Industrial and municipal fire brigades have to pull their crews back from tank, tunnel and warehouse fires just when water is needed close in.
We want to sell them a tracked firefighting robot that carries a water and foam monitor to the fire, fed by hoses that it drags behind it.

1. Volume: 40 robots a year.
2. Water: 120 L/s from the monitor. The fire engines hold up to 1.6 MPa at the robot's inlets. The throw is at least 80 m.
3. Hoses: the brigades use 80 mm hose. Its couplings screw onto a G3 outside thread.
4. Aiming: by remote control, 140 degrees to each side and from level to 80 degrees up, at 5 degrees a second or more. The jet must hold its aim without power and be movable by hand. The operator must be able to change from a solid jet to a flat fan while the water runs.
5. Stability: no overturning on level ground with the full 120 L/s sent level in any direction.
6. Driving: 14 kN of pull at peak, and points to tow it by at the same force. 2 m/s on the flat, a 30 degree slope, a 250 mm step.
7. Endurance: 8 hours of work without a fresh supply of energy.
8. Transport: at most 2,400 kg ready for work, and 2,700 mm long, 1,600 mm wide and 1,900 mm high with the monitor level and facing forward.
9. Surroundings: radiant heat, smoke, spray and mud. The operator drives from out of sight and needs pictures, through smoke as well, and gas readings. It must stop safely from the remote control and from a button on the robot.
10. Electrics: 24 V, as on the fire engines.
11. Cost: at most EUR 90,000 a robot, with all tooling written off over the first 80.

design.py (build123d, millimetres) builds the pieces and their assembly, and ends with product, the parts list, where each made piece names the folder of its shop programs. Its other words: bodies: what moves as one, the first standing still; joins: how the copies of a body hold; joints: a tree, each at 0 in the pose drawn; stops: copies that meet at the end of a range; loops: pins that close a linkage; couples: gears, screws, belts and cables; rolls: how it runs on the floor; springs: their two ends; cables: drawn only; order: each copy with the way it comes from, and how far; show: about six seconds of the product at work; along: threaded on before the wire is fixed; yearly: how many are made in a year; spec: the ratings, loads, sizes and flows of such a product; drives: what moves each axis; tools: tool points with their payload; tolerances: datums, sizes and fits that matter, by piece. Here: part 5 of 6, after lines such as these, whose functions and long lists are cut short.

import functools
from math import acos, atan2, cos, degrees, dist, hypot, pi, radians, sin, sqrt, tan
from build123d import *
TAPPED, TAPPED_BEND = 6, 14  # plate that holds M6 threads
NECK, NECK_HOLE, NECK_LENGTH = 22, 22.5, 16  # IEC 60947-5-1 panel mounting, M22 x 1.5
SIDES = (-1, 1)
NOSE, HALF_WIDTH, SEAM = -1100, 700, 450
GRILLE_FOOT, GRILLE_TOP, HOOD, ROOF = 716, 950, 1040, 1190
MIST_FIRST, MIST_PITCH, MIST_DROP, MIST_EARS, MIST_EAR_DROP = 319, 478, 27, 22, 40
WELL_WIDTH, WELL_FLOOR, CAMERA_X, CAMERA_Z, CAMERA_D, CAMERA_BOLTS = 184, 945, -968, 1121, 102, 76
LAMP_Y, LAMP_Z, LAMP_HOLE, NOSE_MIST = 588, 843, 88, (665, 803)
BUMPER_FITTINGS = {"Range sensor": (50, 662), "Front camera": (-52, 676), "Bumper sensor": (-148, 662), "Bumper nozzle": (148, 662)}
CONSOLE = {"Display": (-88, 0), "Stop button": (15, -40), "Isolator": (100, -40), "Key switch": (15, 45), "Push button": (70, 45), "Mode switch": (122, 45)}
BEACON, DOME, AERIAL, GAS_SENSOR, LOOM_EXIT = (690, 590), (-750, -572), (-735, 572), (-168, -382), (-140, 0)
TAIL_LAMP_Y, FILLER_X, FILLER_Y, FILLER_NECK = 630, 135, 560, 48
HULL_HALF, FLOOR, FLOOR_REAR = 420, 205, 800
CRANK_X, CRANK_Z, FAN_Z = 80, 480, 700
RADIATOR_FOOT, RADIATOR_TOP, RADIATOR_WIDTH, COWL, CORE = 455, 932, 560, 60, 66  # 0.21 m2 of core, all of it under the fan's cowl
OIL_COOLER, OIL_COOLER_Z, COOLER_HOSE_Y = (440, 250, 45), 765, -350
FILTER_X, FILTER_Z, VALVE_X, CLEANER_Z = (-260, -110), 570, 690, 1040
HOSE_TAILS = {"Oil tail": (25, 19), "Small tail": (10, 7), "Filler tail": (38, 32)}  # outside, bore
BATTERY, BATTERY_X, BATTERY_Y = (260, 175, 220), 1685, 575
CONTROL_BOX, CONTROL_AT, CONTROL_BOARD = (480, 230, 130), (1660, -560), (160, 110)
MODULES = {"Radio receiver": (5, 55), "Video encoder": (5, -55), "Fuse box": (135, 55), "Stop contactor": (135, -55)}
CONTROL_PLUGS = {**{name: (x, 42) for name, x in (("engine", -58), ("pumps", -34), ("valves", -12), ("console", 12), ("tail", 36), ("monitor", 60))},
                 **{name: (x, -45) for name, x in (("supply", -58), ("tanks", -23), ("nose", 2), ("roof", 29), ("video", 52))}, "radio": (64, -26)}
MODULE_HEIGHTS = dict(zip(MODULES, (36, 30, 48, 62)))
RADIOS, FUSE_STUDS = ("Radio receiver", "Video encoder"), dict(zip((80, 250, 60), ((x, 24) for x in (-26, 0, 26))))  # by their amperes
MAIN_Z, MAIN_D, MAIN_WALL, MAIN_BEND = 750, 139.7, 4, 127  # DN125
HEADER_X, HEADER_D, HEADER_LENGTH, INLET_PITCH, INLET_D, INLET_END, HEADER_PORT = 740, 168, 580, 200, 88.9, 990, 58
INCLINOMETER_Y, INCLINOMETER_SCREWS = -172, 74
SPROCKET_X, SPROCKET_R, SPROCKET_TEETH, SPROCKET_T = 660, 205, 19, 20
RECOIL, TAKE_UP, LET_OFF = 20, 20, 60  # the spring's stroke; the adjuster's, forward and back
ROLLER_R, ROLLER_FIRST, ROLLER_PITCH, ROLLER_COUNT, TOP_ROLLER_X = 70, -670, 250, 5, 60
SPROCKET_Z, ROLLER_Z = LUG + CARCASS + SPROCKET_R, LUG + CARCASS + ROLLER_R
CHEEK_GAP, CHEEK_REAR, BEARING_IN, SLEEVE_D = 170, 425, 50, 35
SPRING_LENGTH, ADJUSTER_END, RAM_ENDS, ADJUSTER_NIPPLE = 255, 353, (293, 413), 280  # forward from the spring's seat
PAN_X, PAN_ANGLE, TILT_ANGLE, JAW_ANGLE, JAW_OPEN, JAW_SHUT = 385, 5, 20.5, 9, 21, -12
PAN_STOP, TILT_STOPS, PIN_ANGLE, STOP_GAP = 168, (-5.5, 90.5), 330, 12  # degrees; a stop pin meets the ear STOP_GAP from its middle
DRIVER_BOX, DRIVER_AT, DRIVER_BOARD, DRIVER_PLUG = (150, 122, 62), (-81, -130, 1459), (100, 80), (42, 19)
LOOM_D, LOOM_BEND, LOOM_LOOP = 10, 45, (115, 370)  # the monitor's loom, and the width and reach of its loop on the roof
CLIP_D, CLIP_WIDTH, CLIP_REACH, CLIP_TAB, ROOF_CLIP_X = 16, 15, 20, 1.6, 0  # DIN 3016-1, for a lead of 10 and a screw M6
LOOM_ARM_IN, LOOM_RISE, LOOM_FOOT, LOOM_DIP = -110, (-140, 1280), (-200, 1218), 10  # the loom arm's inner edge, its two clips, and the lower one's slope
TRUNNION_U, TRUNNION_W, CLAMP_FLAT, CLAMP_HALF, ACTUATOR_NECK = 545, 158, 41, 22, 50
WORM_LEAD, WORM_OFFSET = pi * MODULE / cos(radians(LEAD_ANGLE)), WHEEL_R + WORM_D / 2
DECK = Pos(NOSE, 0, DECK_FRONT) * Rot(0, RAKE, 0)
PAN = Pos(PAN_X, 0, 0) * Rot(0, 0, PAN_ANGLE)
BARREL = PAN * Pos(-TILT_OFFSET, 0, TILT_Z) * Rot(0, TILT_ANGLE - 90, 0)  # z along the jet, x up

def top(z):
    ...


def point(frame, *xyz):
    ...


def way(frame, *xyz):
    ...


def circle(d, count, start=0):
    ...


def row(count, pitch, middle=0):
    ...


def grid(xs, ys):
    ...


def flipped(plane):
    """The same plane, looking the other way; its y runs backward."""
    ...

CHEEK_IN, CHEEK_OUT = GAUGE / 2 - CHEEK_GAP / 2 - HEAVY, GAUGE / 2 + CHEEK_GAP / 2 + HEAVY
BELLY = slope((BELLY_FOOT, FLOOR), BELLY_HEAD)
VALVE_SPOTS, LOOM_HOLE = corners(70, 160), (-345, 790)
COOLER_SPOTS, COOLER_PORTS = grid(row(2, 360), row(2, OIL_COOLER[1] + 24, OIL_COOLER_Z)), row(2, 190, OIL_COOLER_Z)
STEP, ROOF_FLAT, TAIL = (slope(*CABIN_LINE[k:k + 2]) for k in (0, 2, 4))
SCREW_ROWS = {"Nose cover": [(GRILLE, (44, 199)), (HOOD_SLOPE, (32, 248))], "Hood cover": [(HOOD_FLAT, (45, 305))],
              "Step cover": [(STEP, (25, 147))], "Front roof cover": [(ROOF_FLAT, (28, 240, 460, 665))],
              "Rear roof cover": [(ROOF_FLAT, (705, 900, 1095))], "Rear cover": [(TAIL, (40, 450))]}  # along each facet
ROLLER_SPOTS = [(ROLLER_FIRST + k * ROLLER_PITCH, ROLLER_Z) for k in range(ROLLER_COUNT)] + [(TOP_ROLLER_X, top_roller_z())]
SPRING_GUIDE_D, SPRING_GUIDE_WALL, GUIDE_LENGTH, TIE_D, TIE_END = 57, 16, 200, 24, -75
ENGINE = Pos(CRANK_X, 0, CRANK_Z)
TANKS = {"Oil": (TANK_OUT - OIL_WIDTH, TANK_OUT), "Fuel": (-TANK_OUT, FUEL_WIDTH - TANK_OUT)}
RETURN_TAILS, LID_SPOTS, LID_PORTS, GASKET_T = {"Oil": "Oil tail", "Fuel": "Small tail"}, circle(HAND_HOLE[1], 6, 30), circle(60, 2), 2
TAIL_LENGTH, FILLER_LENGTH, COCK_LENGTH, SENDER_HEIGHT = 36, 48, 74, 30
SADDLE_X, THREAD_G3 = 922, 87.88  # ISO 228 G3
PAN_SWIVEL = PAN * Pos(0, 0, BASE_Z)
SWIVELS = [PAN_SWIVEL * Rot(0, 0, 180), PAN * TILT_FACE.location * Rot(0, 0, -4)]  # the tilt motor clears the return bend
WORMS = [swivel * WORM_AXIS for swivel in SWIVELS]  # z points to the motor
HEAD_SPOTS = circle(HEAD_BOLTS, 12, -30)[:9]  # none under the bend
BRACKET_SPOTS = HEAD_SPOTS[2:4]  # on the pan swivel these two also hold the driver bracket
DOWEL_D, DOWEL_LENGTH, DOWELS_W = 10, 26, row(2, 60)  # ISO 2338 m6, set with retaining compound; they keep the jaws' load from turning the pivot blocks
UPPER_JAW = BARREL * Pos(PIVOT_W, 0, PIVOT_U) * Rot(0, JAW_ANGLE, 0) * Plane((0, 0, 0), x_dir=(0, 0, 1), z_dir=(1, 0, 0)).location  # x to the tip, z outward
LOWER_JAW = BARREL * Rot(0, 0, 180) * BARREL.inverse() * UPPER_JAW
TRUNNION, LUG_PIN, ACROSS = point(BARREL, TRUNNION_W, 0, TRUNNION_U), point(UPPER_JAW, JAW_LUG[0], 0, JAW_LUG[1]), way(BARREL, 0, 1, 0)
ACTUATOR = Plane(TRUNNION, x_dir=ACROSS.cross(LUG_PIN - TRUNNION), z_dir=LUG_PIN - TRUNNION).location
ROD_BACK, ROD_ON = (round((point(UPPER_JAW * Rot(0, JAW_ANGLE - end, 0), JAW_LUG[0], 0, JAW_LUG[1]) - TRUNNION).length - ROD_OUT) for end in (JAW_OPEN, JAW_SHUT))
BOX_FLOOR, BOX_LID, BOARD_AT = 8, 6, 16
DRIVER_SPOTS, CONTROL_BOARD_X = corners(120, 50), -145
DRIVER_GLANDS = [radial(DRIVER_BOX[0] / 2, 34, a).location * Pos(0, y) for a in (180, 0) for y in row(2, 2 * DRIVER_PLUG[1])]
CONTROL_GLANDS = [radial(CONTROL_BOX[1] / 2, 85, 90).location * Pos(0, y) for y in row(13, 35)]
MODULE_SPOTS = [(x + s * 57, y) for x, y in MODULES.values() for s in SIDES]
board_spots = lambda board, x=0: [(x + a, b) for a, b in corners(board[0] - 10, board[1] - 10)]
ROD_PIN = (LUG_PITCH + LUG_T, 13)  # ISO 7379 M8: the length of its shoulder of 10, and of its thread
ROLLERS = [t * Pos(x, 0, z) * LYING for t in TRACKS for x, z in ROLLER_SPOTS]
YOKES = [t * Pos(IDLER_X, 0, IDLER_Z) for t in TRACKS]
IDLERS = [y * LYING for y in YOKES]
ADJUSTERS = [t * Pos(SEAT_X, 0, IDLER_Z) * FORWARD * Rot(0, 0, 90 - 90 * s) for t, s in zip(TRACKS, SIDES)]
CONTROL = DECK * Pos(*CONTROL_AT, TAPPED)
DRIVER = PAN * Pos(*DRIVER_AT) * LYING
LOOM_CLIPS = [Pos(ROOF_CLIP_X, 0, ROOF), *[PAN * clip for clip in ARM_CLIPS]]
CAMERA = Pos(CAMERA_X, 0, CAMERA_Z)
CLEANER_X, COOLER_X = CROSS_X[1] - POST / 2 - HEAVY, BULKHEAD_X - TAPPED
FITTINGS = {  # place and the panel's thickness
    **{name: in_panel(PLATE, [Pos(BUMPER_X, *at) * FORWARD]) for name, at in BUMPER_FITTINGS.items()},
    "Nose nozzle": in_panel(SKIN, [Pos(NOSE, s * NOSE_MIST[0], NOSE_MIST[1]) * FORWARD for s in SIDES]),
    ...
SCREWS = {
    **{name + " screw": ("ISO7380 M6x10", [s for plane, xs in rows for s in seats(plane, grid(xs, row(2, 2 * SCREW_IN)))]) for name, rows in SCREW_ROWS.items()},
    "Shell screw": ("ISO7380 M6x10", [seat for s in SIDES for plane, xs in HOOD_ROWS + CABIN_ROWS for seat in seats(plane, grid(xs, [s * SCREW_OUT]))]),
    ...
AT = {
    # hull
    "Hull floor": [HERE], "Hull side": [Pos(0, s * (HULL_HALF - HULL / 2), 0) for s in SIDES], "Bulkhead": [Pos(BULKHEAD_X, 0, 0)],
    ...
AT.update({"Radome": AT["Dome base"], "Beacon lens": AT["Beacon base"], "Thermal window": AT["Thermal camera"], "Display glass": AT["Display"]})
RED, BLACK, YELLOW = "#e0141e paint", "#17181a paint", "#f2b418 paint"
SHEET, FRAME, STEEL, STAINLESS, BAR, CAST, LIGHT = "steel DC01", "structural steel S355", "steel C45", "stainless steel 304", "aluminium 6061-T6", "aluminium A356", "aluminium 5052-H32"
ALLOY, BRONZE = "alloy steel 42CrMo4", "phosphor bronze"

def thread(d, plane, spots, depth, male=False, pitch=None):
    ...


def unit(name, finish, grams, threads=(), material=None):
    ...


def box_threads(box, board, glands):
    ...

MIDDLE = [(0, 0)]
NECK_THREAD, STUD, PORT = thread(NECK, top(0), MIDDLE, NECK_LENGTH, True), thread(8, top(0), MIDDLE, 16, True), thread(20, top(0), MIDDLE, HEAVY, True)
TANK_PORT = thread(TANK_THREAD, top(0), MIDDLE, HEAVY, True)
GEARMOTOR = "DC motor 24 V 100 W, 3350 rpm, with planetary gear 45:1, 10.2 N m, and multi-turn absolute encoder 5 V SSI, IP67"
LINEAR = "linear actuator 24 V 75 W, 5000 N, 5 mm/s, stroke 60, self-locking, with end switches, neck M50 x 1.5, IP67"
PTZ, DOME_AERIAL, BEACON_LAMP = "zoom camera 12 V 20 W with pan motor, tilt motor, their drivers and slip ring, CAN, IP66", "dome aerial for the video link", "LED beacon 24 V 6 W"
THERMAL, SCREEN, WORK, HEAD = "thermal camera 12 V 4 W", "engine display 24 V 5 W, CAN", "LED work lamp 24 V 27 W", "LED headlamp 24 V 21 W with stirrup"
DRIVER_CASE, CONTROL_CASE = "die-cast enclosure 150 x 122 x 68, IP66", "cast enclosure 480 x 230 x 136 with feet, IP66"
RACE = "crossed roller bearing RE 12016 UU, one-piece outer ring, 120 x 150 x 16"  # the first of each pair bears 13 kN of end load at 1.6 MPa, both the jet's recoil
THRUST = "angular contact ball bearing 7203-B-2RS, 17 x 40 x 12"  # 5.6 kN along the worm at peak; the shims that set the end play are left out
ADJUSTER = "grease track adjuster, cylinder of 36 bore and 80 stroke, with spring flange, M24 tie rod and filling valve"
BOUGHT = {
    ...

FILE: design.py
    "Level sender": unit("tank level sender 10 to 180 ohm with temperature sender, 285 long, M27 x 2 with sealing ring", "stainless steel", 350, TANK_PORT),
    "Tank breather": unit("tank breather with filter and roll-over valve, M27 x 2 with sealing ring", "black plastic", 90, TANK_PORT),
    "Drain plug": unit("magnetic drain plug M27 x 2 with sealing ring", "zinc steel", 100, TANK_PORT),
    **{f"{name} cock": unit(f"ball cock M27 x 2 with sealing ring, for {HOSE_TAILS[tail][0]} mm hose", "brass", 380, TANK_PORT) for name, tail in RETURN_TAILS.items()},
    "Lid gasket": unit("flat gasket 120 x 180 x 2, six holes", "black rubber", 35, material="rubber NBR"),
    "Filler cap": unit("flush deck filler with sealed cap and gasket, M48 x 1.5, for 38 mm hose", RED, 220, thread(FILLER_NECK, top(0), MIDDLE, NECK_LENGTH, True)),
    "Filler nut": unit("panel nut M48 x 1.5", "brass", 50, thread(FILLER_NECK, top(8), MIDDLE, 8)),
    "Track adjuster": unit(ADJUSTER, BLACK, 3400, thread(TIE_D, flipped(top(TIE_END)), MIDDLE, 65, True, 3)),
    "Adjuster ram": unit(ADJUSTER, "chrome", 800, thread(20, top(RAM_ENDS[1] + 18), MIDDLE, 18, True, 2.5)),
    "Tension nut": unit("all-metal lock nut ISO 7042 M24", "zinc steel", 120, thread(TIE_D, top(24), MIDDLE, 24, pitch=3)),
    "Recess nut": {"bought": "CLINCH M6"},
    **{name: {"bought": "ISO7040 M8"} for name in ("Tank nut", "Stud nut", "Rod nut")}, "Saddle nut": {"bought": "ISO7040 M10"}, "Flange washer": {"bought": "ISO7089 M16"},
    "Hose grommet": unit("grommet for a 20 hole, 12 bore", "black rubber", 4, material="rubber EPDM"),
    "Loom grommet": unit("split grommet for a 50 hole, 10 bore", "black rubber", 30, material="rubber EPDM"),
    "Cooler grommet": unit("grommet for a 32 hole, 22 bore", "black rubber", 8, material="rubber NBR"),
    "Main elbow": unit("butt-weld elbow DN125 short radius, 139.7 x 4", "stainless steel", 2700, material=STAINLESS),
    "Hose coupling": unit("80 mm fire hose coupling with check valve and gasket, G3", "aluminium", 3000, thread(THREAD_G3, top(0), MIDDLE, 24)),
    "Pressure sender": unit("pressure sender 0 to 2.5 MPa, 24 V, M20 x 1.5 with sealing ring", "stainless steel", 180, PORT),
    "Mist valve": unit("solenoid water valve with strainer 24 V 10 W, M20 x 1.5 with sealing ring", "brass", 700, PORT),
    "Mist nozzle": unit("flanged mist nozzle", "stainless steel", 110, thread(6, top(0), grid(row(2, 2 * MIST_EARS), [MIST_DROP - MIST_EAR_DROP]), 10)),
    "Flange seal": {"bought": "ORING 125x4"}, "Swivel seal": {"bought": "ORING 102x3"}, "Nozzle seal": {"bought": "ORING 103x4"},
    "Wheel key": unit("parallel key DIN 6885 A 6 x 6 x 32", "steel", 9), "Stop pin": {"bought": "ISO2338 8x30"},
    "Block dowel": {"bought": f"ISO2338 {DOWEL_D}x{DOWEL_LENGTH}", "finish": "stainless steel"},
    "Grease nipple": unit("grease nipple DIN 71412 A M6", "zinc steel", 3, thread(6, top(0), MIDDLE, 5.5, True)),
    "Race inner": unit(RACE, "steel", 330), "Race outer": unit(RACE, "steel", 390),
    "Worm bearing inner": unit(THRUST, "steel", 20), "Worm bearing outer": unit(THRUST, "steel", 45),
    "Gearmotor": unit(GEARMOTOR, BLACK, 2300), "Gearmotor output": unit(GEARMOTOR, "steel", 60),
    "Actuator": unit(LINEAR, BLACK, 2300, thread(ACTUATOR_NECK, top(36), MIDDLE, 16, True)), "Actuator rod": unit(LINEAR, "stainless steel", 300),
    "Actuator nut": unit("slotted lock nut KM10, M50 x 1.5", "blackened steel", 140, thread(ACTUATOR_NECK, top(11), MIDDLE, 11)),
    **{name: unit("plain bush " + size, "bronze", grams, material=BRONZE) for name, size, grams in (("Jaw bush", "16 x 18 x 16", 8), ("Link bush", "12 x 14 x 8", 3), ("Eye bush", "10 x 12 x 12", 4))},
    "Rod pin": unit("shoulder screw ISO 7379 M8, shoulder 10 x 60, stainless", "stainless steel", 49, thread(8, top(-ROD_PIN[0]), MIDDLE, ROD_PIN[1], True)),
    "Junction box": unit("junction box 82 x 68 x 58 with glands, IP66", "#b4b6b8 paint", 320),
    "Work lamp": unit(WORK, BLACK, 520, STUD), "Work lamp lens": unit(WORK, "chrome", 40),
    "Headlamp": unit(HEAD, BLACK, 620), "Headlamp lens": unit(HEAD, "#3a3c40 plastic", 35),
    "Barrel camera": unit("bullet camera 12 V 3 W, IP67", "#2a2a2c paint", 450, STUD),
    "Driver box": unit(DRIVER_CASE, BLACK, 750, box_threads(DRIVER_BOX, board_spots(DRIVER_BOARD), DRIVER_GLANDS) + thread(5, flipped(top(0)), DRIVER_SPOTS, 9)),
    "Driver lid": unit(DRIVER_CASE, BLACK, 280),
    "Control box": unit(CONTROL_CASE, "#9a9da0 paint", 4300, box_threads(CONTROL_BOX, board_spots(CONTROL_BOARD, CONTROL_BOARD_X), CONTROL_GLANDS) + thread(4, top(BOX_FLOOR), MODULE_SPOTS, 6)),
    "Control lid": unit(CONTROL_CASE, "#9a9da0 paint", 1750),
    "Driver gland": {"bought": "GLAND M16", "finish": "chrome"}, "Control gland": {"bought": "GLAND M16"},
    "Loom clip": unit("rubber-lined stainless P-clip DIN 3016-1, 10 x 15", "black rubber", 12, material=STAINLESS), "Clip nut": {"bought": "ISO7040 M6", "finish": "stainless steel"},
    "Radio receiver": unit("radio control receiver 24 V 3 W, CAN, with stop output", "#e07818 plastic", 380),
    "Video encoder": unit("four-channel video transmitter 24 V 12 W with 12 V 3 A camera supply", "aluminium", 350),
    "Fuse box": unit("blade fuse box 24 V, 8 ways, 60 A", "black plastic", 260), "Stop contactor": unit("stop contactor 24 V 2 W, 50 A", "#707478 plastic", 420),
    "Battery": unit("starter battery 12 V 80 Ah", "black plastic", 20000), "Battery fuse": unit("battery terminal clamp with three stud fuses, 250, 80 and 60 A, and cover", "red plastic", 300),
    "Camera base": unit(PTZ, "#e8e8e4 paint", 900, thread(6, flipped(top(0)), circle(CAMERA_BOLTS, 4, 45), 14)),
    "Camera body": unit(PTZ, "#e8e8e4 paint", 900), "Camera head": unit(PTZ, "#e8e8e4 paint", 450), "Camera window": unit(PTZ, "#15181c plastic", 15),
    "Range sensor": unit("ultrasonic range sensor 24 V 1 W", "#2f7fd0 plastic", 150, NECK_THREAD), "Front camera": unit("flush driving camera 12 V 2 W", "black plastic", 60, NECK_THREAD),
    "Bumper sensor": unit("infrared temperature sensor 24 V 1 W", "#e8e8e4 plastic", 60, NECK_THREAD),
    **{name: unit("bulkhead mist nozzle M22", "stainless steel", 60, NECK_THREAD) for name in ("Bumper nozzle", "Nose nozzle")},
    "Dome base": unit(DOME_AERIAL, "black plastic", 120, NECK_THREAD), "Radome": unit(DOME_AERIAL, "white plastic", 30),
    "Aerial base": unit("stub aerial for the radio link", "black plastic", 70, NECK_THREAD),
    "Beacon base": unit(BEACON_LAMP, "black plastic", 260, NECK_THREAD), "Beacon lens": unit(BEACON_LAMP, "#c00a28 plastic", 120),
    "Gas sensor": unit("four-gas, temperature and humidity sensor 24 V 2 W, CAN", "#2a2226 plastic", 380, NECK_THREAD), "Loom gland": unit("cable gland M22", "black plastic", 20, NECK_THREAD),
    "Inclinometer": unit("two-axis inclinometer 24 V 1 W, CAN, IP67", "black plastic", 150),
    "Thermal camera": unit(THERMAL, "#3868a8 paint", 600, NECK_THREAD), "Thermal window": unit(THERMAL, "#15181c plastic", 25),
    "Tail lamp": unit("LED rear lamp 24 V 12 W", BLACK, 320, NECK_THREAD),
    "Display": unit(SCREEN, "black plastic", 380, NECK_THREAD), "Display glass": unit(SCREEN, "#aab4a4 plastic", 25),
    "Stop button": unit("emergency stop button 22 mm, 24 V 6 A", "red plastic", 70, NECK_THREAD), "Isolator": unit("two-pole battery isolator switch 24 V 250 A", "black plastic", 240, NECK_THREAD),
    "Key switch": unit("key starter switch 22 mm, 24 V 10 A", "chrome", 80, NECK_THREAD), "Push button": unit("push button 22 mm, 24 V 6 A", "chrome", 50, NECK_THREAD),
    "Mode switch": unit("selector switch 22 mm, 24 V 6 A", "black plastic", 50, NECK_THREAD),
    "Panel nut": unit("panel nut M22 x 1.5", "stainless steel", 12, thread(NECK, top(6), MIDDLE, 6)),
    # Screws without a lock nut are set with medium threadlocker.
    **{name: {"bought": size, "finish": "blackened steel" if name == "Guard screw" else "stainless steel"} for name, (size, _) in SCREWS.items()}}


def every(*names):
    return [f"{name}-{k + 1}" for name in names for k in range(len(AT[name]))]


def share(k, count, *names):
    """The copies that belong to the k-th of `count` like assemblies."""
    return [copy for name in names for copy in every(name)[k * len(AT[name]) // count:(k + 1) * len(AT[name]) // count]]


def place(copy):
    name, _, number = copy.rpartition("-")
    return AT[name][int(number) - 1]


def axis(frame):
    return way(frame, 0, 0, 1)


def joined(how, first, *others):
    return [[first, other, how] for other in others]


def hinge(name, on, frame, direction=None, **more):
    return {"name": name, "type": "hinge", "on": on, "moves": name, "at": tuple(frame.position), "axis": tuple(direction or axis(frame)), **more}


def put(what, direction=(0, 0, 1), travel=100):
    return {"put": [what] if isinstance(what, str) else what, "from": tuple(direction), "travel": travel}


def led(what, *path):
    return {"put": [what] if isinstance(what, str) else what, "path": [tuple(move) for move in path]}


def along(what, travel=0, sign=1):
    """Each copy comes along its own axis; those that come the same way go in together."""
    ways = {}
    for copy in what:
        name = copy.rpartition("-")[0]
        far = travel or int(SCREWS[name][0].rpartition("x")[2]) + 2
        ways.setdefault((tuple(round(v, 6) for v in axis(place(copy)) * sign), far), []).append(copy)
    return [put(group, *key) for key, group in ways.items()]


def group(name, *steps):
    return {"group": name, "steps": list(steps)}


NUTS = dict(zip(every(*FITTINGS), every("Panel nut")))
TANK_FITTINGS = {name: [RETURN_TAILS[name] + "-1", *share(k, 2, "Filler tail", "Tank boss", "Hand hole ring")] for k, name in enumerate(TANKS)}  # return, filler, outlet, drain, hand hole
COVERS = dict(zip(every("Dome base", "Beacon base", "Display"), every("Radome", "Beacon lens", "Display glass")))


def fitted(*fittings):
    return [step for copy in fittings for step in along([copy, COVERS[copy]] if copy in COVERS else [copy], NECK_LENGTH + 2) + along([NUTS[copy]], NECK_LENGTH)]


HANDS, WHEEL_COUNT, PER_SIDE = ("left", "right"), len(ROLLERS) + len(IDLERS), len(ROLLER_SPOTS)
ROLLER_NAMES = [f"{hand} roller {k + 1}" for hand in HANDS for k in range(PER_SIDE)]
X, Y, Z, DECK_X, DECK_UP, JET, JET_UP = Vector(1, 0, 0), Vector(0, 1, 0), Vector(0, 0, 1), way(DECK, 1, 0, 0), axis(DECK), axis(BARREL), way(BARREL, 1, 0, 0)
wheel_parts = lambda k, *names: share(k, WHEEL_COUNT, *names)
LINK_BUSHES = [every("Link bush")[k:4:2] for k in range(2)]
clip_parts = lambda k: share(k, len(LOOM_CLIPS), "Loom clip", "Clip screw", "Clip nut")
clipped = lambda k: [step for copy in clip_parts(k) for step in along([copy], 20)]

bodies = {"chassis": []}
for k, name in enumerate(ROLLER_NAMES):
    bodies[name] = [f"Roller-{k + 1}", *wheel_parts(k, "Wheel bearing outer", "Wheel seal")]
for k, hand in enumerate(HANDS):
    w = len(ROLLERS) + k
    bodies[hand + " sprocket"] = share(k, 2, "Travel hub", "Travel hub cap", "Sprocket", "Sprocket screw")
    bodies[hand + " recoil"] = share(k, 2, "Track adjuster", "Tension nut")
    bodies[hand + " yoke"] = share(k, 2, "Idler yoke", "Yoke pad", "Adjuster ram", "Slide cap", "Idler screw") + wheel_parts(w, "Axle", "Wheel bearing inner")
    bodies[hand + " idler"] = share(k, 2, "Idler hub", "Idler rim", "Rim screw") + wheel_parts(w, "Wheel bearing outer", "Wheel seal")
bodies.update({
    "pan": every("Swivel ring", "Swivel head", "Head screw", "Stop pin", "Grease nipple", "Swivel gland", "Gland screw", "Race outer", "Return bend", "Worm box", "Worm box screw", "Worm cap", "Worm cap screw", "Worm bearing outer",
                 "Gearmotor", "Gearmotor screw", "Driver bracket", "Bracket screw", "Driver box", "Driver box screw", "Driver board", "Driver board screw", "Driver lid", "Driver lid screw", "Driver gland")
    + ["Elbow-1", "Swivel seal-2", "Swivel seal-4", *clip_parts(1), *clip_parts(2)],
    "pan worm": share(0, 2, "Worm", "Worm bearing inner", "Gearmotor output", "Handwheel", "Handwheel screw"),
    "tilt worm": share(1, 2, "Worm", "Worm bearing inner", "Gearmotor output", "Handwheel", "Handwheel screw"),
    "tilt": share(1, 2, "Elbow", "Swivel spigot", "Worm wheel", "Wheel key", "Race inner", "Spigot nut", "Wash pipe", "Stop ear") + ["Swivel seal-3"]
    + every("Nozzle neck", "Nozzle seal", "Nozzle", "Air cage", "Nozzle screw", "Barrel", "Barrel screw", "Pivot block", "Block screw", "Block dowel", "Pivot pin", "Pin screw", "Actuator lug",
            "Bracket spacer", "Lamp bracket", "Junction box", "Junction screw", "Work lamp", "Work lamp lens", "Camera shelf", "Barrel camera", "Stud nut") + share(2, 3, "Link bush"),
    "upper jaw": share(0, 2, "Jaw", "Jaw bush") + share(0, 3, "Link pin") + ["Rod pin-1", "Rod nut-1"], "lower jaw": share(1, 2, "Jaw", "Jaw bush") + share(1, 3, "Link pin"),
    "left link": ["Jaw link-1", *LINK_BUSHES[0]], "right link": ["Jaw link-2", *LINK_BUSHES[1]],
    "actuator": every("Actuator", "Actuator clamp", "Actuator nut", "Clamp screw") + share(2, 3, "Link pin"), "jaws": every("Actuator rod", "Eye bush"),
    "camera pan": ["Camera body-1"], "camera tilt": ["Camera head-1", "Camera window-1"]})

PAN_RANGE, TILT_RANGE = [s * PAN_STOP - PAN_ANGLE for s in SIDES], [a - TILT_ANGLE for a in TILT_STOPS]  # from stop to stop; the controller keeps to 160, -5 and 90
joints = [hinge(name, "chassis", frame, Y) for name, frame in zip(ROLLER_NAMES, ROLLERS)]
for k, hand in enumerate(HANDS):
    joints += [hinge(hand + " sprocket", "chassis", AT["Sprocket"][k], Y), {**hinge(hand + " recoil", "chassis", ADJUSTERS[k], X), "type": "slide", "range": [0, RECOIL]},
               {**hinge(hand + " yoke", hand + " recoil", YOKES[k], X), "type": "slide", "range": [-TAKE_UP, LET_OFF], "holds_by": share(k, 2, "Track adjuster", "Adjuster ram")},
               hinge(hand + " idler", hand + " yoke", IDLERS[k], Y)]
joints += [hinge("pan", "chassis", PAN_SWIVEL, range=PAN_RANGE), hinge("tilt", "pan", SWIVELS[1], range=TILT_RANGE),
           hinge("pan worm", "pan", WORMS[0]), hinge("tilt worm", "pan", WORMS[1]),
           hinge("upper jaw", "tilt", UPPER_JAW, ACROSS), hinge("lower jaw", "tilt", LOWER_JAW, ACROSS),
           *[hinge(hand + " link", "upper jaw", link, ACROSS) for hand, link in zip(HANDS, AT["Jaw link"])],
           hinge("actuator", "tilt", ACTUATOR, ACROSS), {**hinge("jaws", "actuator", ACTUATOR), "type": "slide", "range": [ROD_BACK, ROD_ON]},
           hinge("camera pan", "chassis", CAMERA), hinge("camera tilt", "camera pan", CAMERA, Y, range=[-90, 90])]

# MIG on steel; TIG on stainless and aluminium; 309L filler where the stainless thermal hood meets steel. The tanks are flushed through their hand holes and leak-tested.
joins = [*joined("weld", "Hull floor-1", *every("Hull side"), "Bulkhead-1"), *joined("weld", "Bulkhead-1", *every("Hull side", "Hood rib"), "Camera tray-1"),
         *joined("weld", "Pedestal plate-1", *every("Post")), *joined("weld", "Roof bow-1", "Post-1", "Post-2", *every("Cabin rib")),
         *joined("weld", "Cross member-2", "Post-1", "Post-2"), *joined("weld", "Rear cross member-1", "Post-3", "Post-4"),
         *joined("weld", "Bumper face-1", *every("Bumper plate", "Tow eye")), *joined("weld", "Rear bumper-1", *every("Rear bumper cap")),
         *joined("weld", "Recess frame-1", "Console-1"), *joined("weld", "Console-1", *every("Recess end")), *joined("weld", "Front roof cover-1", "Thermal hood-1"),
         *joined("weld", "Belly guard-1", "Pipe collar-1"), *joined("weld", "Fuel tank side-1", "Fuel tank tub-1", "Fuel tank top-1"), *joined("weld", "Oil tank tub-1", *share(2, 3, "Guard standoff")),
         *joined("weld", "Silencer-1", "Tail pipe-1"), *joined("weld", "Riser-1", "Riser flange-1", "Main elbow-1"), *joined("weld", "Main pipe-1", "Main elbow-1", "Header-1"),
         *joined("weld", "Header-1", *every("Header cap", "Inlet pipe")), *joined("weld", "Inlet saddle-1", *every("Inlet pipe")),
         *joined("weld", "Base flange-1", "Swivel spigot-1"), *joined("weld", "Elbow-1", "Swivel head-1", "Return bend-1"), *joined("weld", "Return bend-1", "Swivel head-2"),
         *joined("press", "Swivel ring-1", "Stop pin-1"), *joined("press", "Swivel ring-2", "Stop pin-2", "Stop pin-3"),
         *joined("weld", "Elbow-2", "Swivel spigot-2", "Nozzle neck-1"), *joined("weld", "Barrel-1", "Camera shelf-1", *every("Actuator lug")),
         *joined("weld", "Right fender-1", "Battery frame-1"), *joined("press", "Left flank-1", *every("Recess nut")), *joined("clamp", "Battery-2", "Battery fuse-1"),
         *joined("press", "Barrel-1", *every("Block dowel")), *joined("press", "Pivot block-1", *share(0, 2, "Block dowel")), *joined("press", "Pivot block-2", *share(1, 2, "Block dowel")),
         *joined("press", "Actuator rod-1", *every("Eye bush"))]
for k, (hand, tank) in enumerate(zip(("Left", "Right"), TANKS)):
    n, inner, outer = k + 1, f"Track cheek-{2 + k}", f"Track cheek-{1 + 3 * k}"
    joins += [*joined("weld", f"Hull side-{n}", *every("Cross member", "Rear cross member", "Bumper plate", "Rear bumper"), f"{hand} fender-1", f"Guard tab-{n}"),
              *joined("weld", f"{hand} fender-1", f"Hood rib-{n}", f"Cabin rib-{n}"), *joined("weld", f"Hood rib-{n}", f"Cabin rib-{n}"),
              *joined("weld", f"Engine bearer-{n}", *every("Cross member")), *joined("weld", f"Spring seat-{n}", inner, outer, f"Spring guide-{n}"),
              *joined("weld", inner, *every("Cross member"), f"Track beam top-{n}", f"Drive plate-{n}"),
              *joined("weld", outer, *every("Cross member"), f"Track beam top-{n}", *share(k, 3, "Guard standoff")),
              *joined("weld", f"{hand} flank-1", f"{hand} nose corner-1", f"Nose facet-{n}", f"Shoulder strip-{n}", f"{hand} cabin cheek-1", f"{hand} roof edge-1"),
              *joined("weld", f"{hand} nose corner-1", f"Nose facet-{n}", f"Shoulder strip-{n}", f"{hand} cabin cheek-1"),
              *joined("weld", f"{hand} roof edge-1", f"{hand} cabin cheek-1", f"Cabin facet-{n}"), *joined("weld", f"{hand} cabin cheek-1", f"Cabin facet-{n}"),
              *joined("weld", f"{tank} tank top-1", f"{tank} tank tub-1", *[copy for copy in TANK_FITTINGS[tank] if copy != f"Tank boss-{2 * n}"]),
              *joined("weld", f"{tank} tank tub-1", f"Tank boss-{2 * n}", *share(k, 2, "Tank baffle")), *joined("weld", f"Post-{n}", f"Cleaner pad-{n}"), *joined("weld", f"Idler yoke-{n}", f"Yoke pad-{n}"),
              *[join for plate in (f"Hull side-{n}", f"Drive plate-{n}") for join in joined("weld", plate, *share(k, 2, "Drive stay"))],
              *joined("press", f"Jaw-{n}", *share(k, 2, "Jaw bush"), *share(k, 3, "Link pin")), *joined("press", f"Jaw link-{n}", *LINK_BUSHES[k]),
              *joined("press", f"Actuator lug-{n}", f"Link bush-{4 + n}"), *joined("press", "Actuator clamp-1", f"Link pin-{4 + n}"),
              *joined("press", f"Worm-{n}", *share(k, 2, "Worm bearing inner")),
              *joined("weld", f"Swivel spigot-{n}", f"Stop ear-{n}")]
for k, shell_copy in enumerate(every("Roller", "Idler hub")):
    joins += joined("press", shell_copy, *wheel_parts(k, "Wheel bearing outer", "Wheel seal"))


def wheel_steps(k):
    """The axle, then from each end a bearing and a seal."""
    steps = [put(f"Axle-{k + 1}", Y, CHEEK_GAP)]
    for inner, outer, seal in zip(*(wheel_parts(k, name) for name in ("Wheel bearing inner", "Wheel bearing outer", "Wheel seal"))):
        steps += along([inner, outer], 40) + along([seal], 25)
    return steps


def swivel_steps(k):
    """What goes over the spigot, from its root outward; then the ring over all of it."""
    out, n, races = axis(SWIVELS[k]), k + 1, list(zip(share(k, 2, "Race inner"), share(k, 2, "Race outer")))
    return [put(f"Swivel gland-{n}", out, 130), put(list(races[0]), out, 100), put(f"Wheel key-{n}", way(SWIVELS[k], 1, 0, 0), 10), put(f"Worm wheel-{n}", out, 85),
            put(list(races[1]), out, 40), put(f"Spigot nut-{n}", out, 25), put(f"Swivel seal-{2 * k + 1}", out, 30), put(f"Wash pipe-{n}", out, 30),
            group(f"swivel ring {n}", put(f"Swivel ring-{n}"), put(every("Stop pin")[k:1 + 2 * k], -out, 30), *along(share(k, 2, "Grease nipple"), 8)),
            put(f"@swivel ring {n}", out, 140), *along(share(k, 2, "Gland screw"))]


def worm_steps(k):
    out, n, bearings = axis(WORMS[k]), k + 1, list(zip(share(k, 2, "Worm bearing inner"), share(k, 2, "Worm bearing outer")))
    return [group(f"worm box {n}", put(f"Worm box-{n}"), put(f"Worm-{n}", out, 200), *along(bearings[0], 45), *along(bearings[1], 55),
                  put(f"Worm cap-{n}", -out, 40), put([f"Gearmotor-{n}", f"Gearmotor output-{n}"], out, 30), *along(share(k, 2, "Worm cap screw", "Gearmotor screw"))),
            put(f"@worm box {n}", way(WORMS[k], -1, 0, 0), 60), *along(share(k, 2, "Worm box screw"))]


order = [put("Hull floor-1"), *[put(f"Hull side-{k + 1}", Y * s) for k, s in enumerate(SIDES)], put(every("Cross member"), Y, 1400), put("Rear cross member-1", Z, 500),
         put("Bulkhead-1", Z, 600), put(every("Engine bearer"), Z, 400), put(every("Guard tab"), BELLY.z_dir, 50), put(every("Post"), Z, 400), put("Pedestal plate-1"), put("Roof bow-1", -X),
         put(every("Cleaner pad"), -X), put("Camera tray-1", -X), put(every("Bumper plate"), -X, 200), put("Bumper face-1", -X), put(every("Tow eye"), -X), put("Rear bumper-1", DECK_X, 150), put(every("Rear bumper cap"), -DECK_X, 130)]
for k, (hand, s) in enumerate(zip(("Left", "Right"), SIDES)):
    n, out = k + 1, Y * s
    order += [put(f"Track cheek-{2 + k}", out, 220), put(f"Drive plate-{n}", X, 150), put(share(k, 2, "Drive stay"), -Z, 170), put(f"Track beam top-{n}", out, 200),
              group(f"spring seat {n}", put(f"Spring seat-{n}"), put(f"Spring guide-{n}", -X)),
              put(f"@spring seat {n}", out, 200), put(f"Track cheek-{1 + 3 * k}", out), put(share(k, 3, "Guard standoff"), out), put(f"{hand} fender-1", out, 300),
              put(f"Hood rib-{n}", Z, 400), put(f"Cabin rib-{n}", DECK_UP, 700)]
order += [put("Battery frame-1", Y, 250)]
for k, s in enumerate(SIDES):
    n, out = k + 1, Y * s
    order += [put(share(k, 2, "Travel motor", "Travel hub", "Travel hub cap"), out, 300), *along(share(k, 2, "Drive screw")), put(f"Sprocket-{n}", out, 200), *along(share(k, 2, "Sprocket screw"))]
    for r in range(k * PER_SIDE, n * PER_SIDE):
        lowered = put(f"@roller {r + 1}", -Z, 150) if r % PER_SIDE < ROLLER_COUNT else led(f"@roller {r + 1}", (190, 0, 45), out * 300)
        order += [group(f"roller {r + 1}", put(f"Roller-{r + 1}"), *wheel_steps(r)), lowered, *along(share(r, len(ROLLERS), "Seal sleeve"), 32), *along(share(r, len(ROLLERS), "Roller screw"), 150)]
    order += [group(f"yoke {n}", put(f"Idler yoke-{n}"), put(f"Yoke pad-{n}", X, 30)),
              group(f"idler {n}", put(f"Idler hub-{n}"), *along(share(k, 2, "Idler rim"), 40), *along(share(k, 2, "Rim screw")), *wheel_steps(len(ROLLERS) + k), put(f"@yoke {n}", X, 200),
                    *along(share(k, 2, "Slide cap"), 32), *along(share(k, 2, "Idler screw"))),
              put(f"Recoil spring-{n}", -X, 750), put(share(k, 2, "Track adjuster", "Adjuster ram"), -X, 750), led(f"Tension nut-{n}", X * 62, Z * 100, out * 300), put(f"@idler {n}", -X, 300),
              led(share(k, 2, "Mist nozzle"), -out * 25, -DECK_UP * 55, out * 150), *along([f"Hose grommet-{n}"], 15),
              {"put": [f"Track-{n}"], "in_place": "wound"}]  # the endless track goes on with the grease let out, which gives it 81 of slack for teeth that ask 74
order += [
    group("exhaust", put("Silencer-1"), put("Tail pipe-1", -X, 30)), led("@exhaust", (0, -1, 0), (330, 0, 0), (0, -150, 0), (0, 0, 800)), *along(every("Silencer screw"), 300),
    led(every("Oil filter"), (0, 100, 0), (0, 0, 900)), *along(every("Filter screw")), put("Valve block-1", Z, 1100), *along(every("Valve screw")), put("Inclinometer-1", -Z), *along(every("Inclinometer screw")), put(every("Engine mount"), Z, 900),
    group("engine", put("Engine-1"), put("Pump coupling-1", X, 60), *along(every("Coupling screw")), put("Pump adapter-1", X), *along(every("Bell screw"))),
    led("@engine", X * 30, Z * 1000), *along(every("Mount screw")), led("Pump-1", (60, 0, 0), (0, 0, 260), (950, 0, 0)), *along(every("Pump screw")),
    put(every("Camera base", "Camera body", "Camera head", "Camera window"), Z, 150), *along(every("Camera screw")),
    group("coolers", put("Radiator-1"), put("Oil cooler-1", -X), *along(every("Cooler screw"))), led("@coolers", -X * 90, -Z * 750), *along(every("Radiator screw")),
    led("Air cleaner-1", (-200, 0, 0), (0, 0, 300)), led(every("Cleaner screw"), -X * 60, Z * 300)]

for k, tank in enumerate(TANKS):
    out, shield = Y * (1 - 2 * k), [put(share(2, 3, "Guard standoff"), -Y), put("Heat shield-1", -Y), *along(every("Shield screw"))] * (tank == "Oil")
    order += [group(f"{tank} tank", put(f"{tank} tank tub-1"), *[put("Fuel tank side-1", Y)] * (tank == "Fuel"), put(share(k, 2, "Tank baffle"), DECK_UP, 300),
                    put(f"{tank} tank top-1", DECK_UP, 300), *along(TANK_FITTINGS[tank], 20), *shield,
                    *along([f"{tank} cock-1", *share(k, 2, "Drain plug", "Lid gasket")], 20), *along(share(k, 2, "Tank lid"), 20),
                    *along(share(k, 2, "Tank lid screw")), *along(share(k, 2, "Level sender", "Tank breather"), 320)),
              led(f"@{tank} tank", DECK_UP * 26, out * 450), *along(share(k, 2, "Tank screw")), led(share(k, 2, "Tank nut"), -DECK_UP * 60, out * 300)]
order += [
    group("water main", put("Header-1"), put("Main pipe-1", -X), put("Main elbow-1", -X), put("Riser-1"), put("Riser flange-1"), *along(every("Header cap"), 20), put(every("Inlet pipe"), X),
          put("Inlet saddle-1", X), put(every("Hose coupling"), X, 30), *along(every("Pressure sender", "Mist valve"), 20)),
    led("@water main", -Z * 4, X * 800), put("Saddle shim-1", DECK_X), *along(every("Saddle screw")), led(every("Saddle nut"), -DECK_UP * 30, -DECK_X * 30, -Z * 200), put(every("Loom grommet", "Cooler grommet"), X, 15),
    *[put(copy, DECK_UP, 600) for copy in every("Battery")], put("Battery strap-1", DECK_UP, 600), *along(every("Strap screw")), put("Battery fuse-1", DECK_UP, 30),
    group("control box", put("Control box-1"), *along(every("Control gland"), 12), put(every("Control board", *MODULES), DECK_UP, 140), *along(every("Control board screw", "Module screw"))),
    put("@control box", -Y, 300), *along(every("Control box screw")), put("Control lid-1", -Y, 300), *along(every("Control lid screw")),
    *[step for k in range(2) for step in (put(share(k, 2, "Headlamp", "Headlamp lens"), Z, 300), *along(share(k, 2, "Headlamp screw")))],
    *along(every(*BUMPER_FITTINGS, "Tail lamp"), NECK_LENGTH + 2),
    led([NUTS[copy] for copy in every(*BUMPER_FITTINGS)], X * 100, -Z * 400), led([NUTS[copy] for copy in every("Tail lamp")], -DECK_UP * 55, -DECK_X * 85, -Z * 60, X * 300),
    group("belly guard", put("Belly guard-1"), *along(["Pipe collar-1"], 20)), put("@belly guard", -X, 120), *along(every("Belly screw"))]
for k, (hand, s) in enumerate(zip(("Left", "Right"), SIDES)):
    n, out = k + 1, Y * s
    order += [group(f"{hand} shell", put(f"{hand} flank-1"), put(f"Shoulder strip-{n}", out + Z), put(f"{hand} nose corner-1", Z - out - X), put(f"Nose facet-{n}", Z * 2 + out - X),
                    put(f"{hand} cabin cheek-1", out + Z - X), put(f"{hand} roof edge-1", Z - out), put(f"Cabin facet-{n}", Z * 2 + out - X),
                    *fitted(f"Nose nozzle-{n}", ("Dome base-1", "Aerial base-1")[k], f"Beacon base-{n}"), *along([f"Filler cap-{n}"], FILLER_LENGTH + 2), *along([f"Filler nut-{n}"], FILLER_LENGTH),
                    *along(every("Recess nut") * (hand == "Left"), 15)),
              put(f"@{hand} shell", out, 300), *along(share(k, 2, "Shell screw", "Flank screw")), *along(share(k, 2, "Mist screw")),
              put(f"{hand} track guard-1", out), *along(share(k, 2, "Guard screw"))]
order += [
    group("console", put("Console-1"), *[put(f"Recess end-{k + 1}", -X * s) for k, s in enumerate(SIDES)], put("Recess frame-1", -Y), *fitted(*every(*CONSOLE))),
    put("@console", -Y, 160), *along(every("Recess screw")),
    put("Nose cover-1", Z, 400), put("Hood cover-1"), put("Step cover-1", Z, 200), put("Rear cover-1", -TAIL.x_dir, 600), put("Rear roof cover-1", Z, 150),
    group("front roof", put("Front roof cover-1"), put("Thermal hood-1"), led(every("Thermal camera", "Thermal window"), (0, 0, 18), (100, 0, 0)), *along([NUTS["Thermal camera-1"]], NECK_LENGTH),
          *fitted("Gas sensor-1", "Loom gland-1"), *clipped(0)), put("@front roof"), *along(every(*[name + " screw" for name in SCREW_ROWS])),
    # the monitor, from the base out
    group("monitor base", put("Base flange-1"), put("Swivel spigot-1"), put("Stop ear-1"), put("Flange seal-1", -Z, 15),
          put("Orifice plate-1", -Z, 30), *along(every("Orifice screw"))), put("@monitor base"), put(every("Flange washer")), *along(every("Flange screw")),
    *swivel_steps(0),
    group("turret", put("Swivel head-1"), put("Elbow-1"), put("Return bend-1", ACROSS), put("Swivel head-2", -ACROSS, 300), put("Swivel seal-2", -Z, 30), put("Swivel seal-4", -ACROSS, 30)),
    put("@turret", Z, 150), *along(every("Head screw")[:len(HEAD_SPOTS) - len(BRACKET_SPOTS)]),
    group("cradle", put("Elbow-2"), put("Swivel spigot-2", ACROSS), put("Stop ear-2", way(place("Stop ear-2"), 1, 0, 0), 20), put("Nozzle neck-1", JET), *swivel_steps(1)),
    put("@cradle", -ACROSS, 350), *along(every("Head screw")[-len(HEAD_SPOTS):]),
    *worm_steps(0), *worm_steps(1), *along(every("Handwheel"), 30), *along(every("Handwheel screw")),
    group("driver box", put("Driver box-1"), *along(every("Driver gland"), 12), put("Driver board-1", -ACROSS), *along(every("Driver board screw")),
          put("Driver bracket-1", ACROSS), *along(every("Driver box screw"))),
    put("@driver box", -ACROSS), *along(every("Bracket screw")), put("Driver lid-1", -ACROSS), *along(every("Driver lid screw")), *clipped(1), *clipped(2),
    put("Nozzle seal-1", JET), put("Nozzle-1", JET), put("Air cage-1", JET, 150), *along(every("Nozzle screw"), 300),
    group("barrel", put("Barrel-1"), put("Camera shelf-1", ACROSS), put(every("Actuator lug"), JET_UP), *along(share(2, 3, "Link bush"), 12)), put("@barrel", JET, 120), *along(every("Barrel screw")),
    *[put(f"Pivot block-{k + 1}", ACROSS * s) for k, s in enumerate(SIDES)], *along(every("Block screw")), *along(every("Block dowel"), 30),
    group("actuator", put(every("Actuator", "Actuator rod")), *along(every("Eye bush"), 15), put("Actuator clamp-1", axis(ACTUATOR), 200), put("Actuator nut-1", axis(ACTUATOR), 150), *along(every("Clamp screw"))),
    put("@actuator", JET_UP), *along(share(2, 3, "Link pin"), 30),
    *[step for k in range(2) for step in (group(f"jaw {k + 1}", put(f"Jaw-{k + 1}"), *along(share(k, 2, "Jaw bush"), 20)), put(f"@jaw {k + 1}", JET, 150))],
    *along(every("Pivot pin"), 40), *[led(share(k, 2, "Pin screw"), -JET * 60, ACROSS * s * 300) for k, s in enumerate(SIDES)], *along(["Rod pin-1"], 75), *along(["Rod nut-1"], 15),
    *[step for k, s in enumerate(SIDES) for step in (group(f"link {k + 1}", put(f"Jaw link-{k + 1}"), *along(LINK_BUSHES[k], 12)), put(f"@link {k + 1}", ACROSS * s, 20))], *along(every("Link pin")[:4], 30),
    put(every("Bracket spacer"), JET_UP), put("Lamp bracket-1", JET_UP), put("Junction box-1", JET_UP), *along(every("Junction screw")),
    put(every("Work lamp", "Work lamp lens"), JET_UP), put("Barrel camera-1", JET_UP), *along(every("Stud nut"), 15)]


def lead(d, *corners, bend=0, finish="black rubber"):
    """Straight runs from corner to corner, joined by bends. A body's name holds for the corners after it."""
    body, points = "chassis", []
    for corner in corners:
        if isinstance(corner, str):
            body = corner
        else:
            points.append((body, Vector(corner)))
    runs = [b - a for (_, a), (_, b) in zip(points, points[1:])]
    want = [0, *[(bend or 4 * d) * tan(radians(u.get_angle(v)) / 2) for u, v in zip(runs, runs[1:])], 0]
    room = [min(1, run.length / max(a + b, 1)) for run, a, b in zip(runs, want, want[1:])]
    reach = [w * min(a, b) for w, a, b in zip(want, [1, *room], [*room, 1])]
    through = []
    for k, run in enumerate(runs):
        u = run.normalized()
        ends = [(points[k][0], points[k][1] + u * reach[k]), (points[k + 1][0], points[k + 1][1] - u * reach[k + 1])]
        through += [[name, tuple(at), tuple(u)] for name, at in ends[:1 + ((ends[1][1] - ends[0][1]).length > 1)]]
    return {"d": d, "finish": finish, "through": through}


def on(copy, *xyz):
    return point(place(copy), *xyz)


def behind(copy, far=45):
    """The last two corners of a lead that ends in the plug on a fitting's neck."""
    return on(copy, 0, 0, -NECK_LENGTH - far), on(copy, 0, 0, -NECK_LENGTH)


def from_control(k, socket, out):
    """From a socket in the control box, through its k-th gland, to `out` from the box."""
    x, y, z = socket
    gx, gy, gz = CONTROL_GLANDS[k].position
    return [point(CONTROL, *p) for p in ((x, y, z), (x, y, max(gz + 4 * ((k + 2) % 3), z + 44)), (gx, gy - 48, gz), (gx, gy + out, gz))]


def from_driver(k, out):
    """From a plug on the driver board, through the box's k-th gland."""
    x, y, z = DRIVER_GLANDS[k].position
    return "pan", point(DRIVER, DRIVER_PLUG[0] * x / abs(x), y, z), point(DRIVER, x * (1 + out / abs(x)), y, z)


def socket(name, aerial=False):
    return MODULES[name][0] + (25 if aerial else -25), MODULES[name][1], BOX_FLOOR + MODULE_HEIGHTS[name] + 12


def board_plug(name):
    x, y = CONTROL_PLUGS[name]
    return CONTROL_BOARD_X + x, y, BOARD_AT + 14


on_deck, on_pan, on_barrel = (functools.partial(point, frame) for frame in (DECK, PAN, BARREL))
pole = lambda k, s, up=0: on(f"Battery-{k}", s * 95, -58, BATTERY[2] + 18 + up)
tail = lambda copy, out=0: on(copy, 0, 0, (COCK_LENGTH if "cock" in copy else TAIL_LENGTH) + out)
stud = lambda amperes, up=0: on("Battery fuse-1", *FUSE_STUDS[amperes], 40 + up)
on_engine, sender = functools.partial(point, ENGINE), lambda k, up=0: on(f"Level sender-{k}", 0, 0, SENDER_HEIGHT + up)
neck = lambda k, out=0: on(f"Filler cap-{k}", 0, 0, -FILLER_LENGTH - out)
motor_port = lambda s, x, z: [(SPROCKET_X + x, s * y, SPROCKET_Z + z) for y in (290, CHEEK_IN - 48)]
RED_LEAD, BLUE_HOSE, VALVE_TOP = "#b01818 rubber", "#28486e rubber", FLOOR + TAPPED + 132
ON_ROOF, LOOM_TOP = ROOF + CLIP_D / 2, ROOF + 12 + LOOM_BEND
off_arm = lambda x: on_pan(x, 0, LOOM_FOOT[1] + (x - LOOM_FOOT[0]) * tan(radians(LOOM_DIP)))
PORT_Z, COOLER_PORT_X = MAIN_Z - HEADER_PORT, COOLER_X - COWL - CORE - OIL_COOLER[2] / 2

# Rails: two batteries in series give 24 V; the hull is not a return. Three fuses sit on the plus pole: 250 A through one pole of the isolator to the starter and its glow relay;
# 60 A through the other pole to the fuse box (gland 2, and back by gland 1); 80 A for the 60 A alternator, which so stays on the battery when the isolator opens and the engine dies.
# 24 V 27 A behind the stop contactor, for all drives, with a fuse at each plug of the control board.
# 12 V 3 A from the video transmitter, for the four cameras. 5 V 0.5 A from the converter on each board, which takes 72 V.
# The radio is fed ahead of the contactor. Its stop output and the stop button are in series with the contactor's coil:
# without it the pumps centre, the spring brakes close, the fuel solenoid drops and the monitor stands.
# Control board: fuel solenoid 1 A, governor's actuator 1.5 A, start and glow relays, speed pickup, senders and filter switches (gland 3); pump solenoids 4 x 0.8 A (gland 4);
# brake release and speed range 2 x 0.8 A, and both speed pickups (gland 5); stop button, key, selector and display (gland 6); headlamps, bumper sensors, front camera, and the
# zoom camera with CAN to its own pan and tilt drivers (gland 7); mist valve 0.4 A, pressure sender, rear lamps and beacons (gland 8); CAN and 24 V 15 A to the monitor (gland 9);
# thermal camera, and the gas sensor and the inclinometer on CAN (gland 10); both tanks' senders (gland 11). The engine turns the fan.
# Coaxial leads run from the radio receiver to the stub aerial (gland 12), and from the video transmitter to the dome (gland 13).
# Driver board: two 55 A half bridges each for pan and tilt (4.9 A, 8 A peak) and for the jaws (3.1 A, with end switches); work lamp 1.1 A; barrel camera.
# A TVS array clamps the CAN pair at each plug that carries it. No two plugs of the control board are alike.
# Pan and tilt have multi-turn absolute encoders, which know their angle after a stop and after the handwheels have been turned.
# Each loom is drawn as one lead, and the mist hose feeds each nozzle that it touches; tees, hose clips, edge trim and the clips that tie looms and hoses to the hull are left out
cables = [
    # battery, starter and charging
    lead(12, pole(1, 1), pole(1, 1, 40), pole(2, -1, 40), pole(2, -1), finish=RED_LEAD),
    lead(12, stud(250), stud(250, 50), (790, 400, 930), (700, -420, 900), *behind("Isolator-1", 70), finish=RED_LEAD),
    lead(12, *behind("Isolator-1", 100)[::-1], (520, -300, 880), (130, -235, 840), (-40, -185, 720), (-40, -180, 556), finish=RED_LEAD),
    lead(12, pole(1, -1), pole(1, -1, 60), (380, 330, 900), (330, 100, 790), (150, 70, 760), (50, 60, 750), (50, 60, 672)),
    lead(8, stud(80), stud(80, 70), (580, 330, 960), (420, 240, 960), (290, 95, 960), (200, 40, 960), (-545, 40, 960), (-555, 185, 760), (-545, 185, 648), finish=RED_LEAD),
    lead(10, stud(60), stud(60, 80), (720, 380, 955), (660, -400, 930), *behind("Isolator-1", 160), finish=RED_LEAD),
    lead(10, *from_control(0, socket("Fuse box"), 60), (300, -280, 745), (300, 230, 745), (420, 320, 800), (420, 340, 940), pole(1, -1, 75), pole(1, -1)),
    lead(10, *from_control(1, socket("Fuse box"), 75), (450, -380, 860), *behind("Isolator-1", 130), finish=RED_LEAD),
    # inside the control box
    *[lead(5, *[point(CONTROL, *p) for p in (a, (*a[:2], z), (*b[:2], z), b)]) for a, b, z in (
        (socket("Fuse box"), socket("Stop contactor"), 112), (socket("Stop contactor"), board_plug("supply"), 118), (socket("Radio receiver"), board_plug("radio"), 108),
        (socket("Video encoder"), socket("Fuse box"), 102), (socket("Video encoder"), board_plug("video"), 92))],
    # aerials and the tanks' senders
    lead(6, *from_control(11, socket("Radio receiver", True), 60), (780, -330, 1005), (-480, -250, 1005), (-600, 300, 1005), (AERIAL[0] + 70, AERIAL[1], 1005), on("Aerial base-1", 0, 0, -NECK_LENGTH)),
    lead(6, *from_control(12, socket("Video encoder", True), 60), (800, -345, 1015), (-480, -350, 1015), (-600, -400, 1010), (DOME[0] + 70, DOME[1], 1005), on("Dome base-1", 0, 0, -NECK_LENGTH)),
    lead(6, *from_control(10, board_plug("tanks"), 60), (740, -365, 1090), (-120, -365, 1090), sender(2, 70), sender(2)),
    lead(5, (60, -365, 1090), (-40, -280, 1120), (-40, 400, 1120), sender(1, 70), sender(1)),
    # engine, pumps and brakes
    lead(10, *from_control(2, board_plug("engine"), 105), (200, -320, 700), (-390, -290, 680), (-390, -210, 640)),
    lead(6, (-330, -293, 682), (-465, -300, 700), (-465, -232, 700), (-465, -232, 658)),
    *[lead(6, (x + 60, -306, 688), (x, -350, 660), (x, -360, FILTER_Z + 22)) for x in FILTER_X],
    lead(6, (150, -318, 698), (CLEANER_X - 82, -300, 900), (CLEANER_X - 82, -220, CLEANER_Z), (CLEANER_X - 82, -140, CLEANER_Z)),
    lead(10, *from_control(3, board_plug("pumps"), 130), (440, -280, 600), (375, -220, 583), (375, -85, 583)),
    lead(6, (440, -280, 604), (300, -250, 640), (300, -110, 640), (215, -120, 600), (215, -85, 583)),
    lead(10, *from_control(4, board_plug("valves"), 150), (620, -260, 560), (VALVE_X, -32, 480), (VALVE_X, -32, VALVE_TOP)),
    lead(6, *[(VALVE_X + 10, y, VALVE_TOP + up) for y, up in ((-32, 0), (-32, 45), (32, 45), (32, 0))]),
    *[lead(6, (VALVE_X - 10, s * 32, VALVE_TOP), (VALVE_X - 10, s * 32, 400), (SPROCKET_X, s * 150, 400), *motor_port(s, 0, 24)) for s in SIDES],
    # console
    lead(10, *from_control(5, board_plug("console"), 70), (560, -400, 900), (465, -480, 900), *behind("Stop button-1", 60)),
    *[lead(5, (520, -434, 900), *behind(f"{name}-1", 70)) for name in ("Display", "Key switch", "Push button", "Mode switch")],
    # nose
    lead(10, *from_control(6, board_plug("nose"), 95), (560, -340, 780), (300, *LOOM_HOLE), (-1000, *LOOM_HOLE), (-1000, 0, 850), (CAMERA_X, 0, 905), (CAMERA_X, 0, WELL_FLOOR)),
    *[lead(6, (-900, *LOOM_HOLE), (-975, -335, 780), (-975, s * LAMP_Y, LAMP_Z - 10), (NOSE + 63, s * LAMP_Y, LAMP_Z)) for s in SIDES],
    *[lead(5, (-900, *LOOM_HOLE), (-1000, -300, 700), *behind(f"{name}-1", 110)) for name in ("Range sensor", "Front camera", "Bumper sensor")],
    # tail
    lead(10, *from_control(7, board_plug("tail"), 75), (700, -400, 900), (690, -520, 1090), *behind("Beacon base-1")),
    lead(6, (700, -400, 890), (690, -380, 1090), *behind("Beacon base-2", 84)),
    lead(6, (684, -380, 790), on("Pressure sender-1", 0, 0, 105), on("Pressure sender-1", 0, 0, 60)),
    lead(6, (700, -400, 880), (830, -300, 870), (850, 340, 860), (850, 340, PORT_Z), (HEADER_X + 60, 340, PORT_Z)),
    *[lead(6, (680, -374, 745), on_deck(1965, -340, 50), on_deck(1965, s * 400, 50), on_deck(1965, s * 525, 19), on_deck(2025, s * 545, 19), *behind(f"Tail lamp-{k + 1}"))
      for k, s in enumerate(SIDES)],
    # roof and monitor
    # The monitor's loom is a PUR trailing cable. It is clipped to the roof and to the foot of the driver bracket's arm; between these clips its service loop lies flat,
    # under all that turns, and trails round the base flange from stop to stop. It rises only on the arm, which turns with the gearmotor.
    lead(LOOM_D, *from_control(8, board_plug("monitor"), 68), (620, -350, 1080), (-20, -300, 1080), (*LOOM_EXIT, 1080), (*LOOM_EXIT, LOOM_TOP), (LOOM_EXIT[0] + 70, 0, LOOM_TOP),
         *[(ROOF_CLIP_X + x, y, ON_ROOF) for x, y in ((-35, 0), (60, 0), (40, LOOM_LOOP[1]), (40 + LOOM_LOOP[0], LOOM_LOOP[1]))],
         "pan", off_arm(LOOM_FOOT[0] - 70), off_arm(LOOM_RISE[0]), on_pan(LOOM_RISE[0], 0, 1335), on_pan(-235, -100, 1350), *from_driver(1, 80)[:0:-1], bend=LOOM_BEND),
    lead(8, *from_control(9, board_plug("roof"), 68), (620, -350, 1060), (0, -300, 1060), *behind("Thermal camera-1", 110)),
    lead(6, *behind("Thermal camera-1", 70)[::-1], *behind("Gas sensor-1", 70)),
    lead(5, (470, -338, 1060), (PAN_X, INCLINOMETER_Y - 88, 1060), on("Inclinometer-1", 0, -88, 14), on("Inclinometer-1", 0, -34, 14)),
    lead(8, *from_driver(2, 90), on_pan(110, -40, 1400), on_pan(110, 260, 1375), on_pan(WORM_OFFSET, 390, 1400), on("Gearmotor-1", 0, 0, 400) + Z * 33, bend=60),
    lead(8, *from_driver(3, 90), on_pan(200, -60, 1500), on_pan(180, 70, 1537), on("Gearmotor-2", 0, 0, 400) - ACROSS * 33, bend=60),
    lead(10, *from_driver(0, 70), on_pan(-260, -130, 1400), "tilt", on_barrel(-125, -60, 90), on_barrel(0, -135, 110), on_barrel(150, -60, 120), on("Junction box-1", -90, 22, 32), on("Junction box-1", -42, 22, 32), bend=70),
    lead(6, "tilt", on("Junction box-1", 42, 22, 32), on("Junction box-1", 75, 30, 32), on("Junction box-1", 85, 110, 0), on("Work lamp-1", 10, 0, -95), on("Work lamp-1", -70, 0, -50),
         on("Work lamp-1", -60, 0, 85), on("Work lamp-1", -28, 0, 85), bend=40),
    lead(7, "tilt", on("Junction box-1", 42, -22, 32), on("Junction box-1", 75, -22, 32), on("Junction box-1", 100, -80, 40), "actuator", on("Actuator-1", 0, 85, -100), on("Actuator-1", 0, 36, -100)),
    lead(6, "tilt", on("Junction box-1", -42, -22, 32), on("Junction box-1", -80, -30, 32), on_barrel(90, 140, 180), on("Barrel camera-1", -110, 0, 40), on("Barrel camera-1", -50, 0, 40), bend=40),
    # hydraulic hoses: each track's closed loop, brake release, speed range and case drain; the valves' feed and return; suction and return
    *[lead(22, (x, s * 78, CRANK_Z + z), (x, s * y, CRANK_Z + z), (SPROCKET_X + port, s * y, CRANK_Z + z - 20), (SPROCKET_X + port, s * y, SPROCKET_Z), (SPROCKET_X + port, s * (CHEEK_IN - 48), SPROCKET_Z))
      for s, x in ((-1, 170), (1, 330)) for z, y, port in ((-32, 300, -32), (32, 260, 32))],
    *[lead(11, (VALVE_X - 30, s * 65, SPROCKET_Z - 8), *motor_port(s, 0, -12)) for s in SIDES],
    *[lead(11, (VALVE_X - 30, s * 65, SPROCKET_Z + 6), motor_port(s, 0, 6)[1]) for s in SIDES],
    *[lead(13, motor_port(s, -54, 8)[1], (SPROCKET_X - 54, s * 115, SPROCKET_Z + 8), (SPROCKET_X - 54, s * 115, 420), (425, s * 115, 420), (425, s * 62, 420)) for s in SIDES],
    lead(11, (VALVE_X + 50, 0, 250), (790, 0, 250), (790, 60, 430), (560, 35, CRANK_Z - 25), (505, 35, CRANK_Z - 25)),
    lead(11, (505, 0, CRANK_Z - 20), (600, 0, CRANK_Z - 20), (600, 0, 250), (VALVE_X - 50, 0, 250)),
    lead(25, tail("Oil cock-1"), tail("Oil cock-1", 80), (420, 240, 640), (620, 240, 600), (620, -370, 570), (FILTER_X[1] + 40, -364, FILTER_Z)),
    lead(25, (FILTER_X[1], -312, FILTER_Z), (FILTER_X[1], -235, FILTER_Z), (600, -235, 545), (600, 0, 500), (505, 0, CRANK_Z + 20)),
    lead(22, (330, -78, CRANK_Z + 32), (330, -140, CRANK_Z + 32), (330, -140, 725), (230, -360, 738), (-620, -360, 738), (-720, COOLER_HOSE_Y, COOLER_PORTS[0]),
         *[(COOLER_PORT_X, y, COOLER_PORTS[0]) for y in (COOLER_HOSE_Y, -OIL_COOLER[0] / 2 - 25)]),
    lead(22, *[(COOLER_PORT_X, y, COOLER_PORTS[1]) for y in (-OIL_COOLER[0] / 2 - 25, COOLER_HOSE_Y)], (-660, COOLER_HOSE_Y, COOLER_PORTS[1]), (-580, -300, 800), (-540, -320, 640),
         (-420, -364, FILTER_Z), (FILTER_X[0] - 40, -364, FILTER_Z)),
    lead(22, (FILTER_X[0], -312, FILTER_Z), (FILTER_X[0], -260, 600), (-150, -270, 930), (290, -260, 930), (290, 130, 930), (440, 220, 880), tail("Oil tail-1", 110), tail("Oil tail-1")),
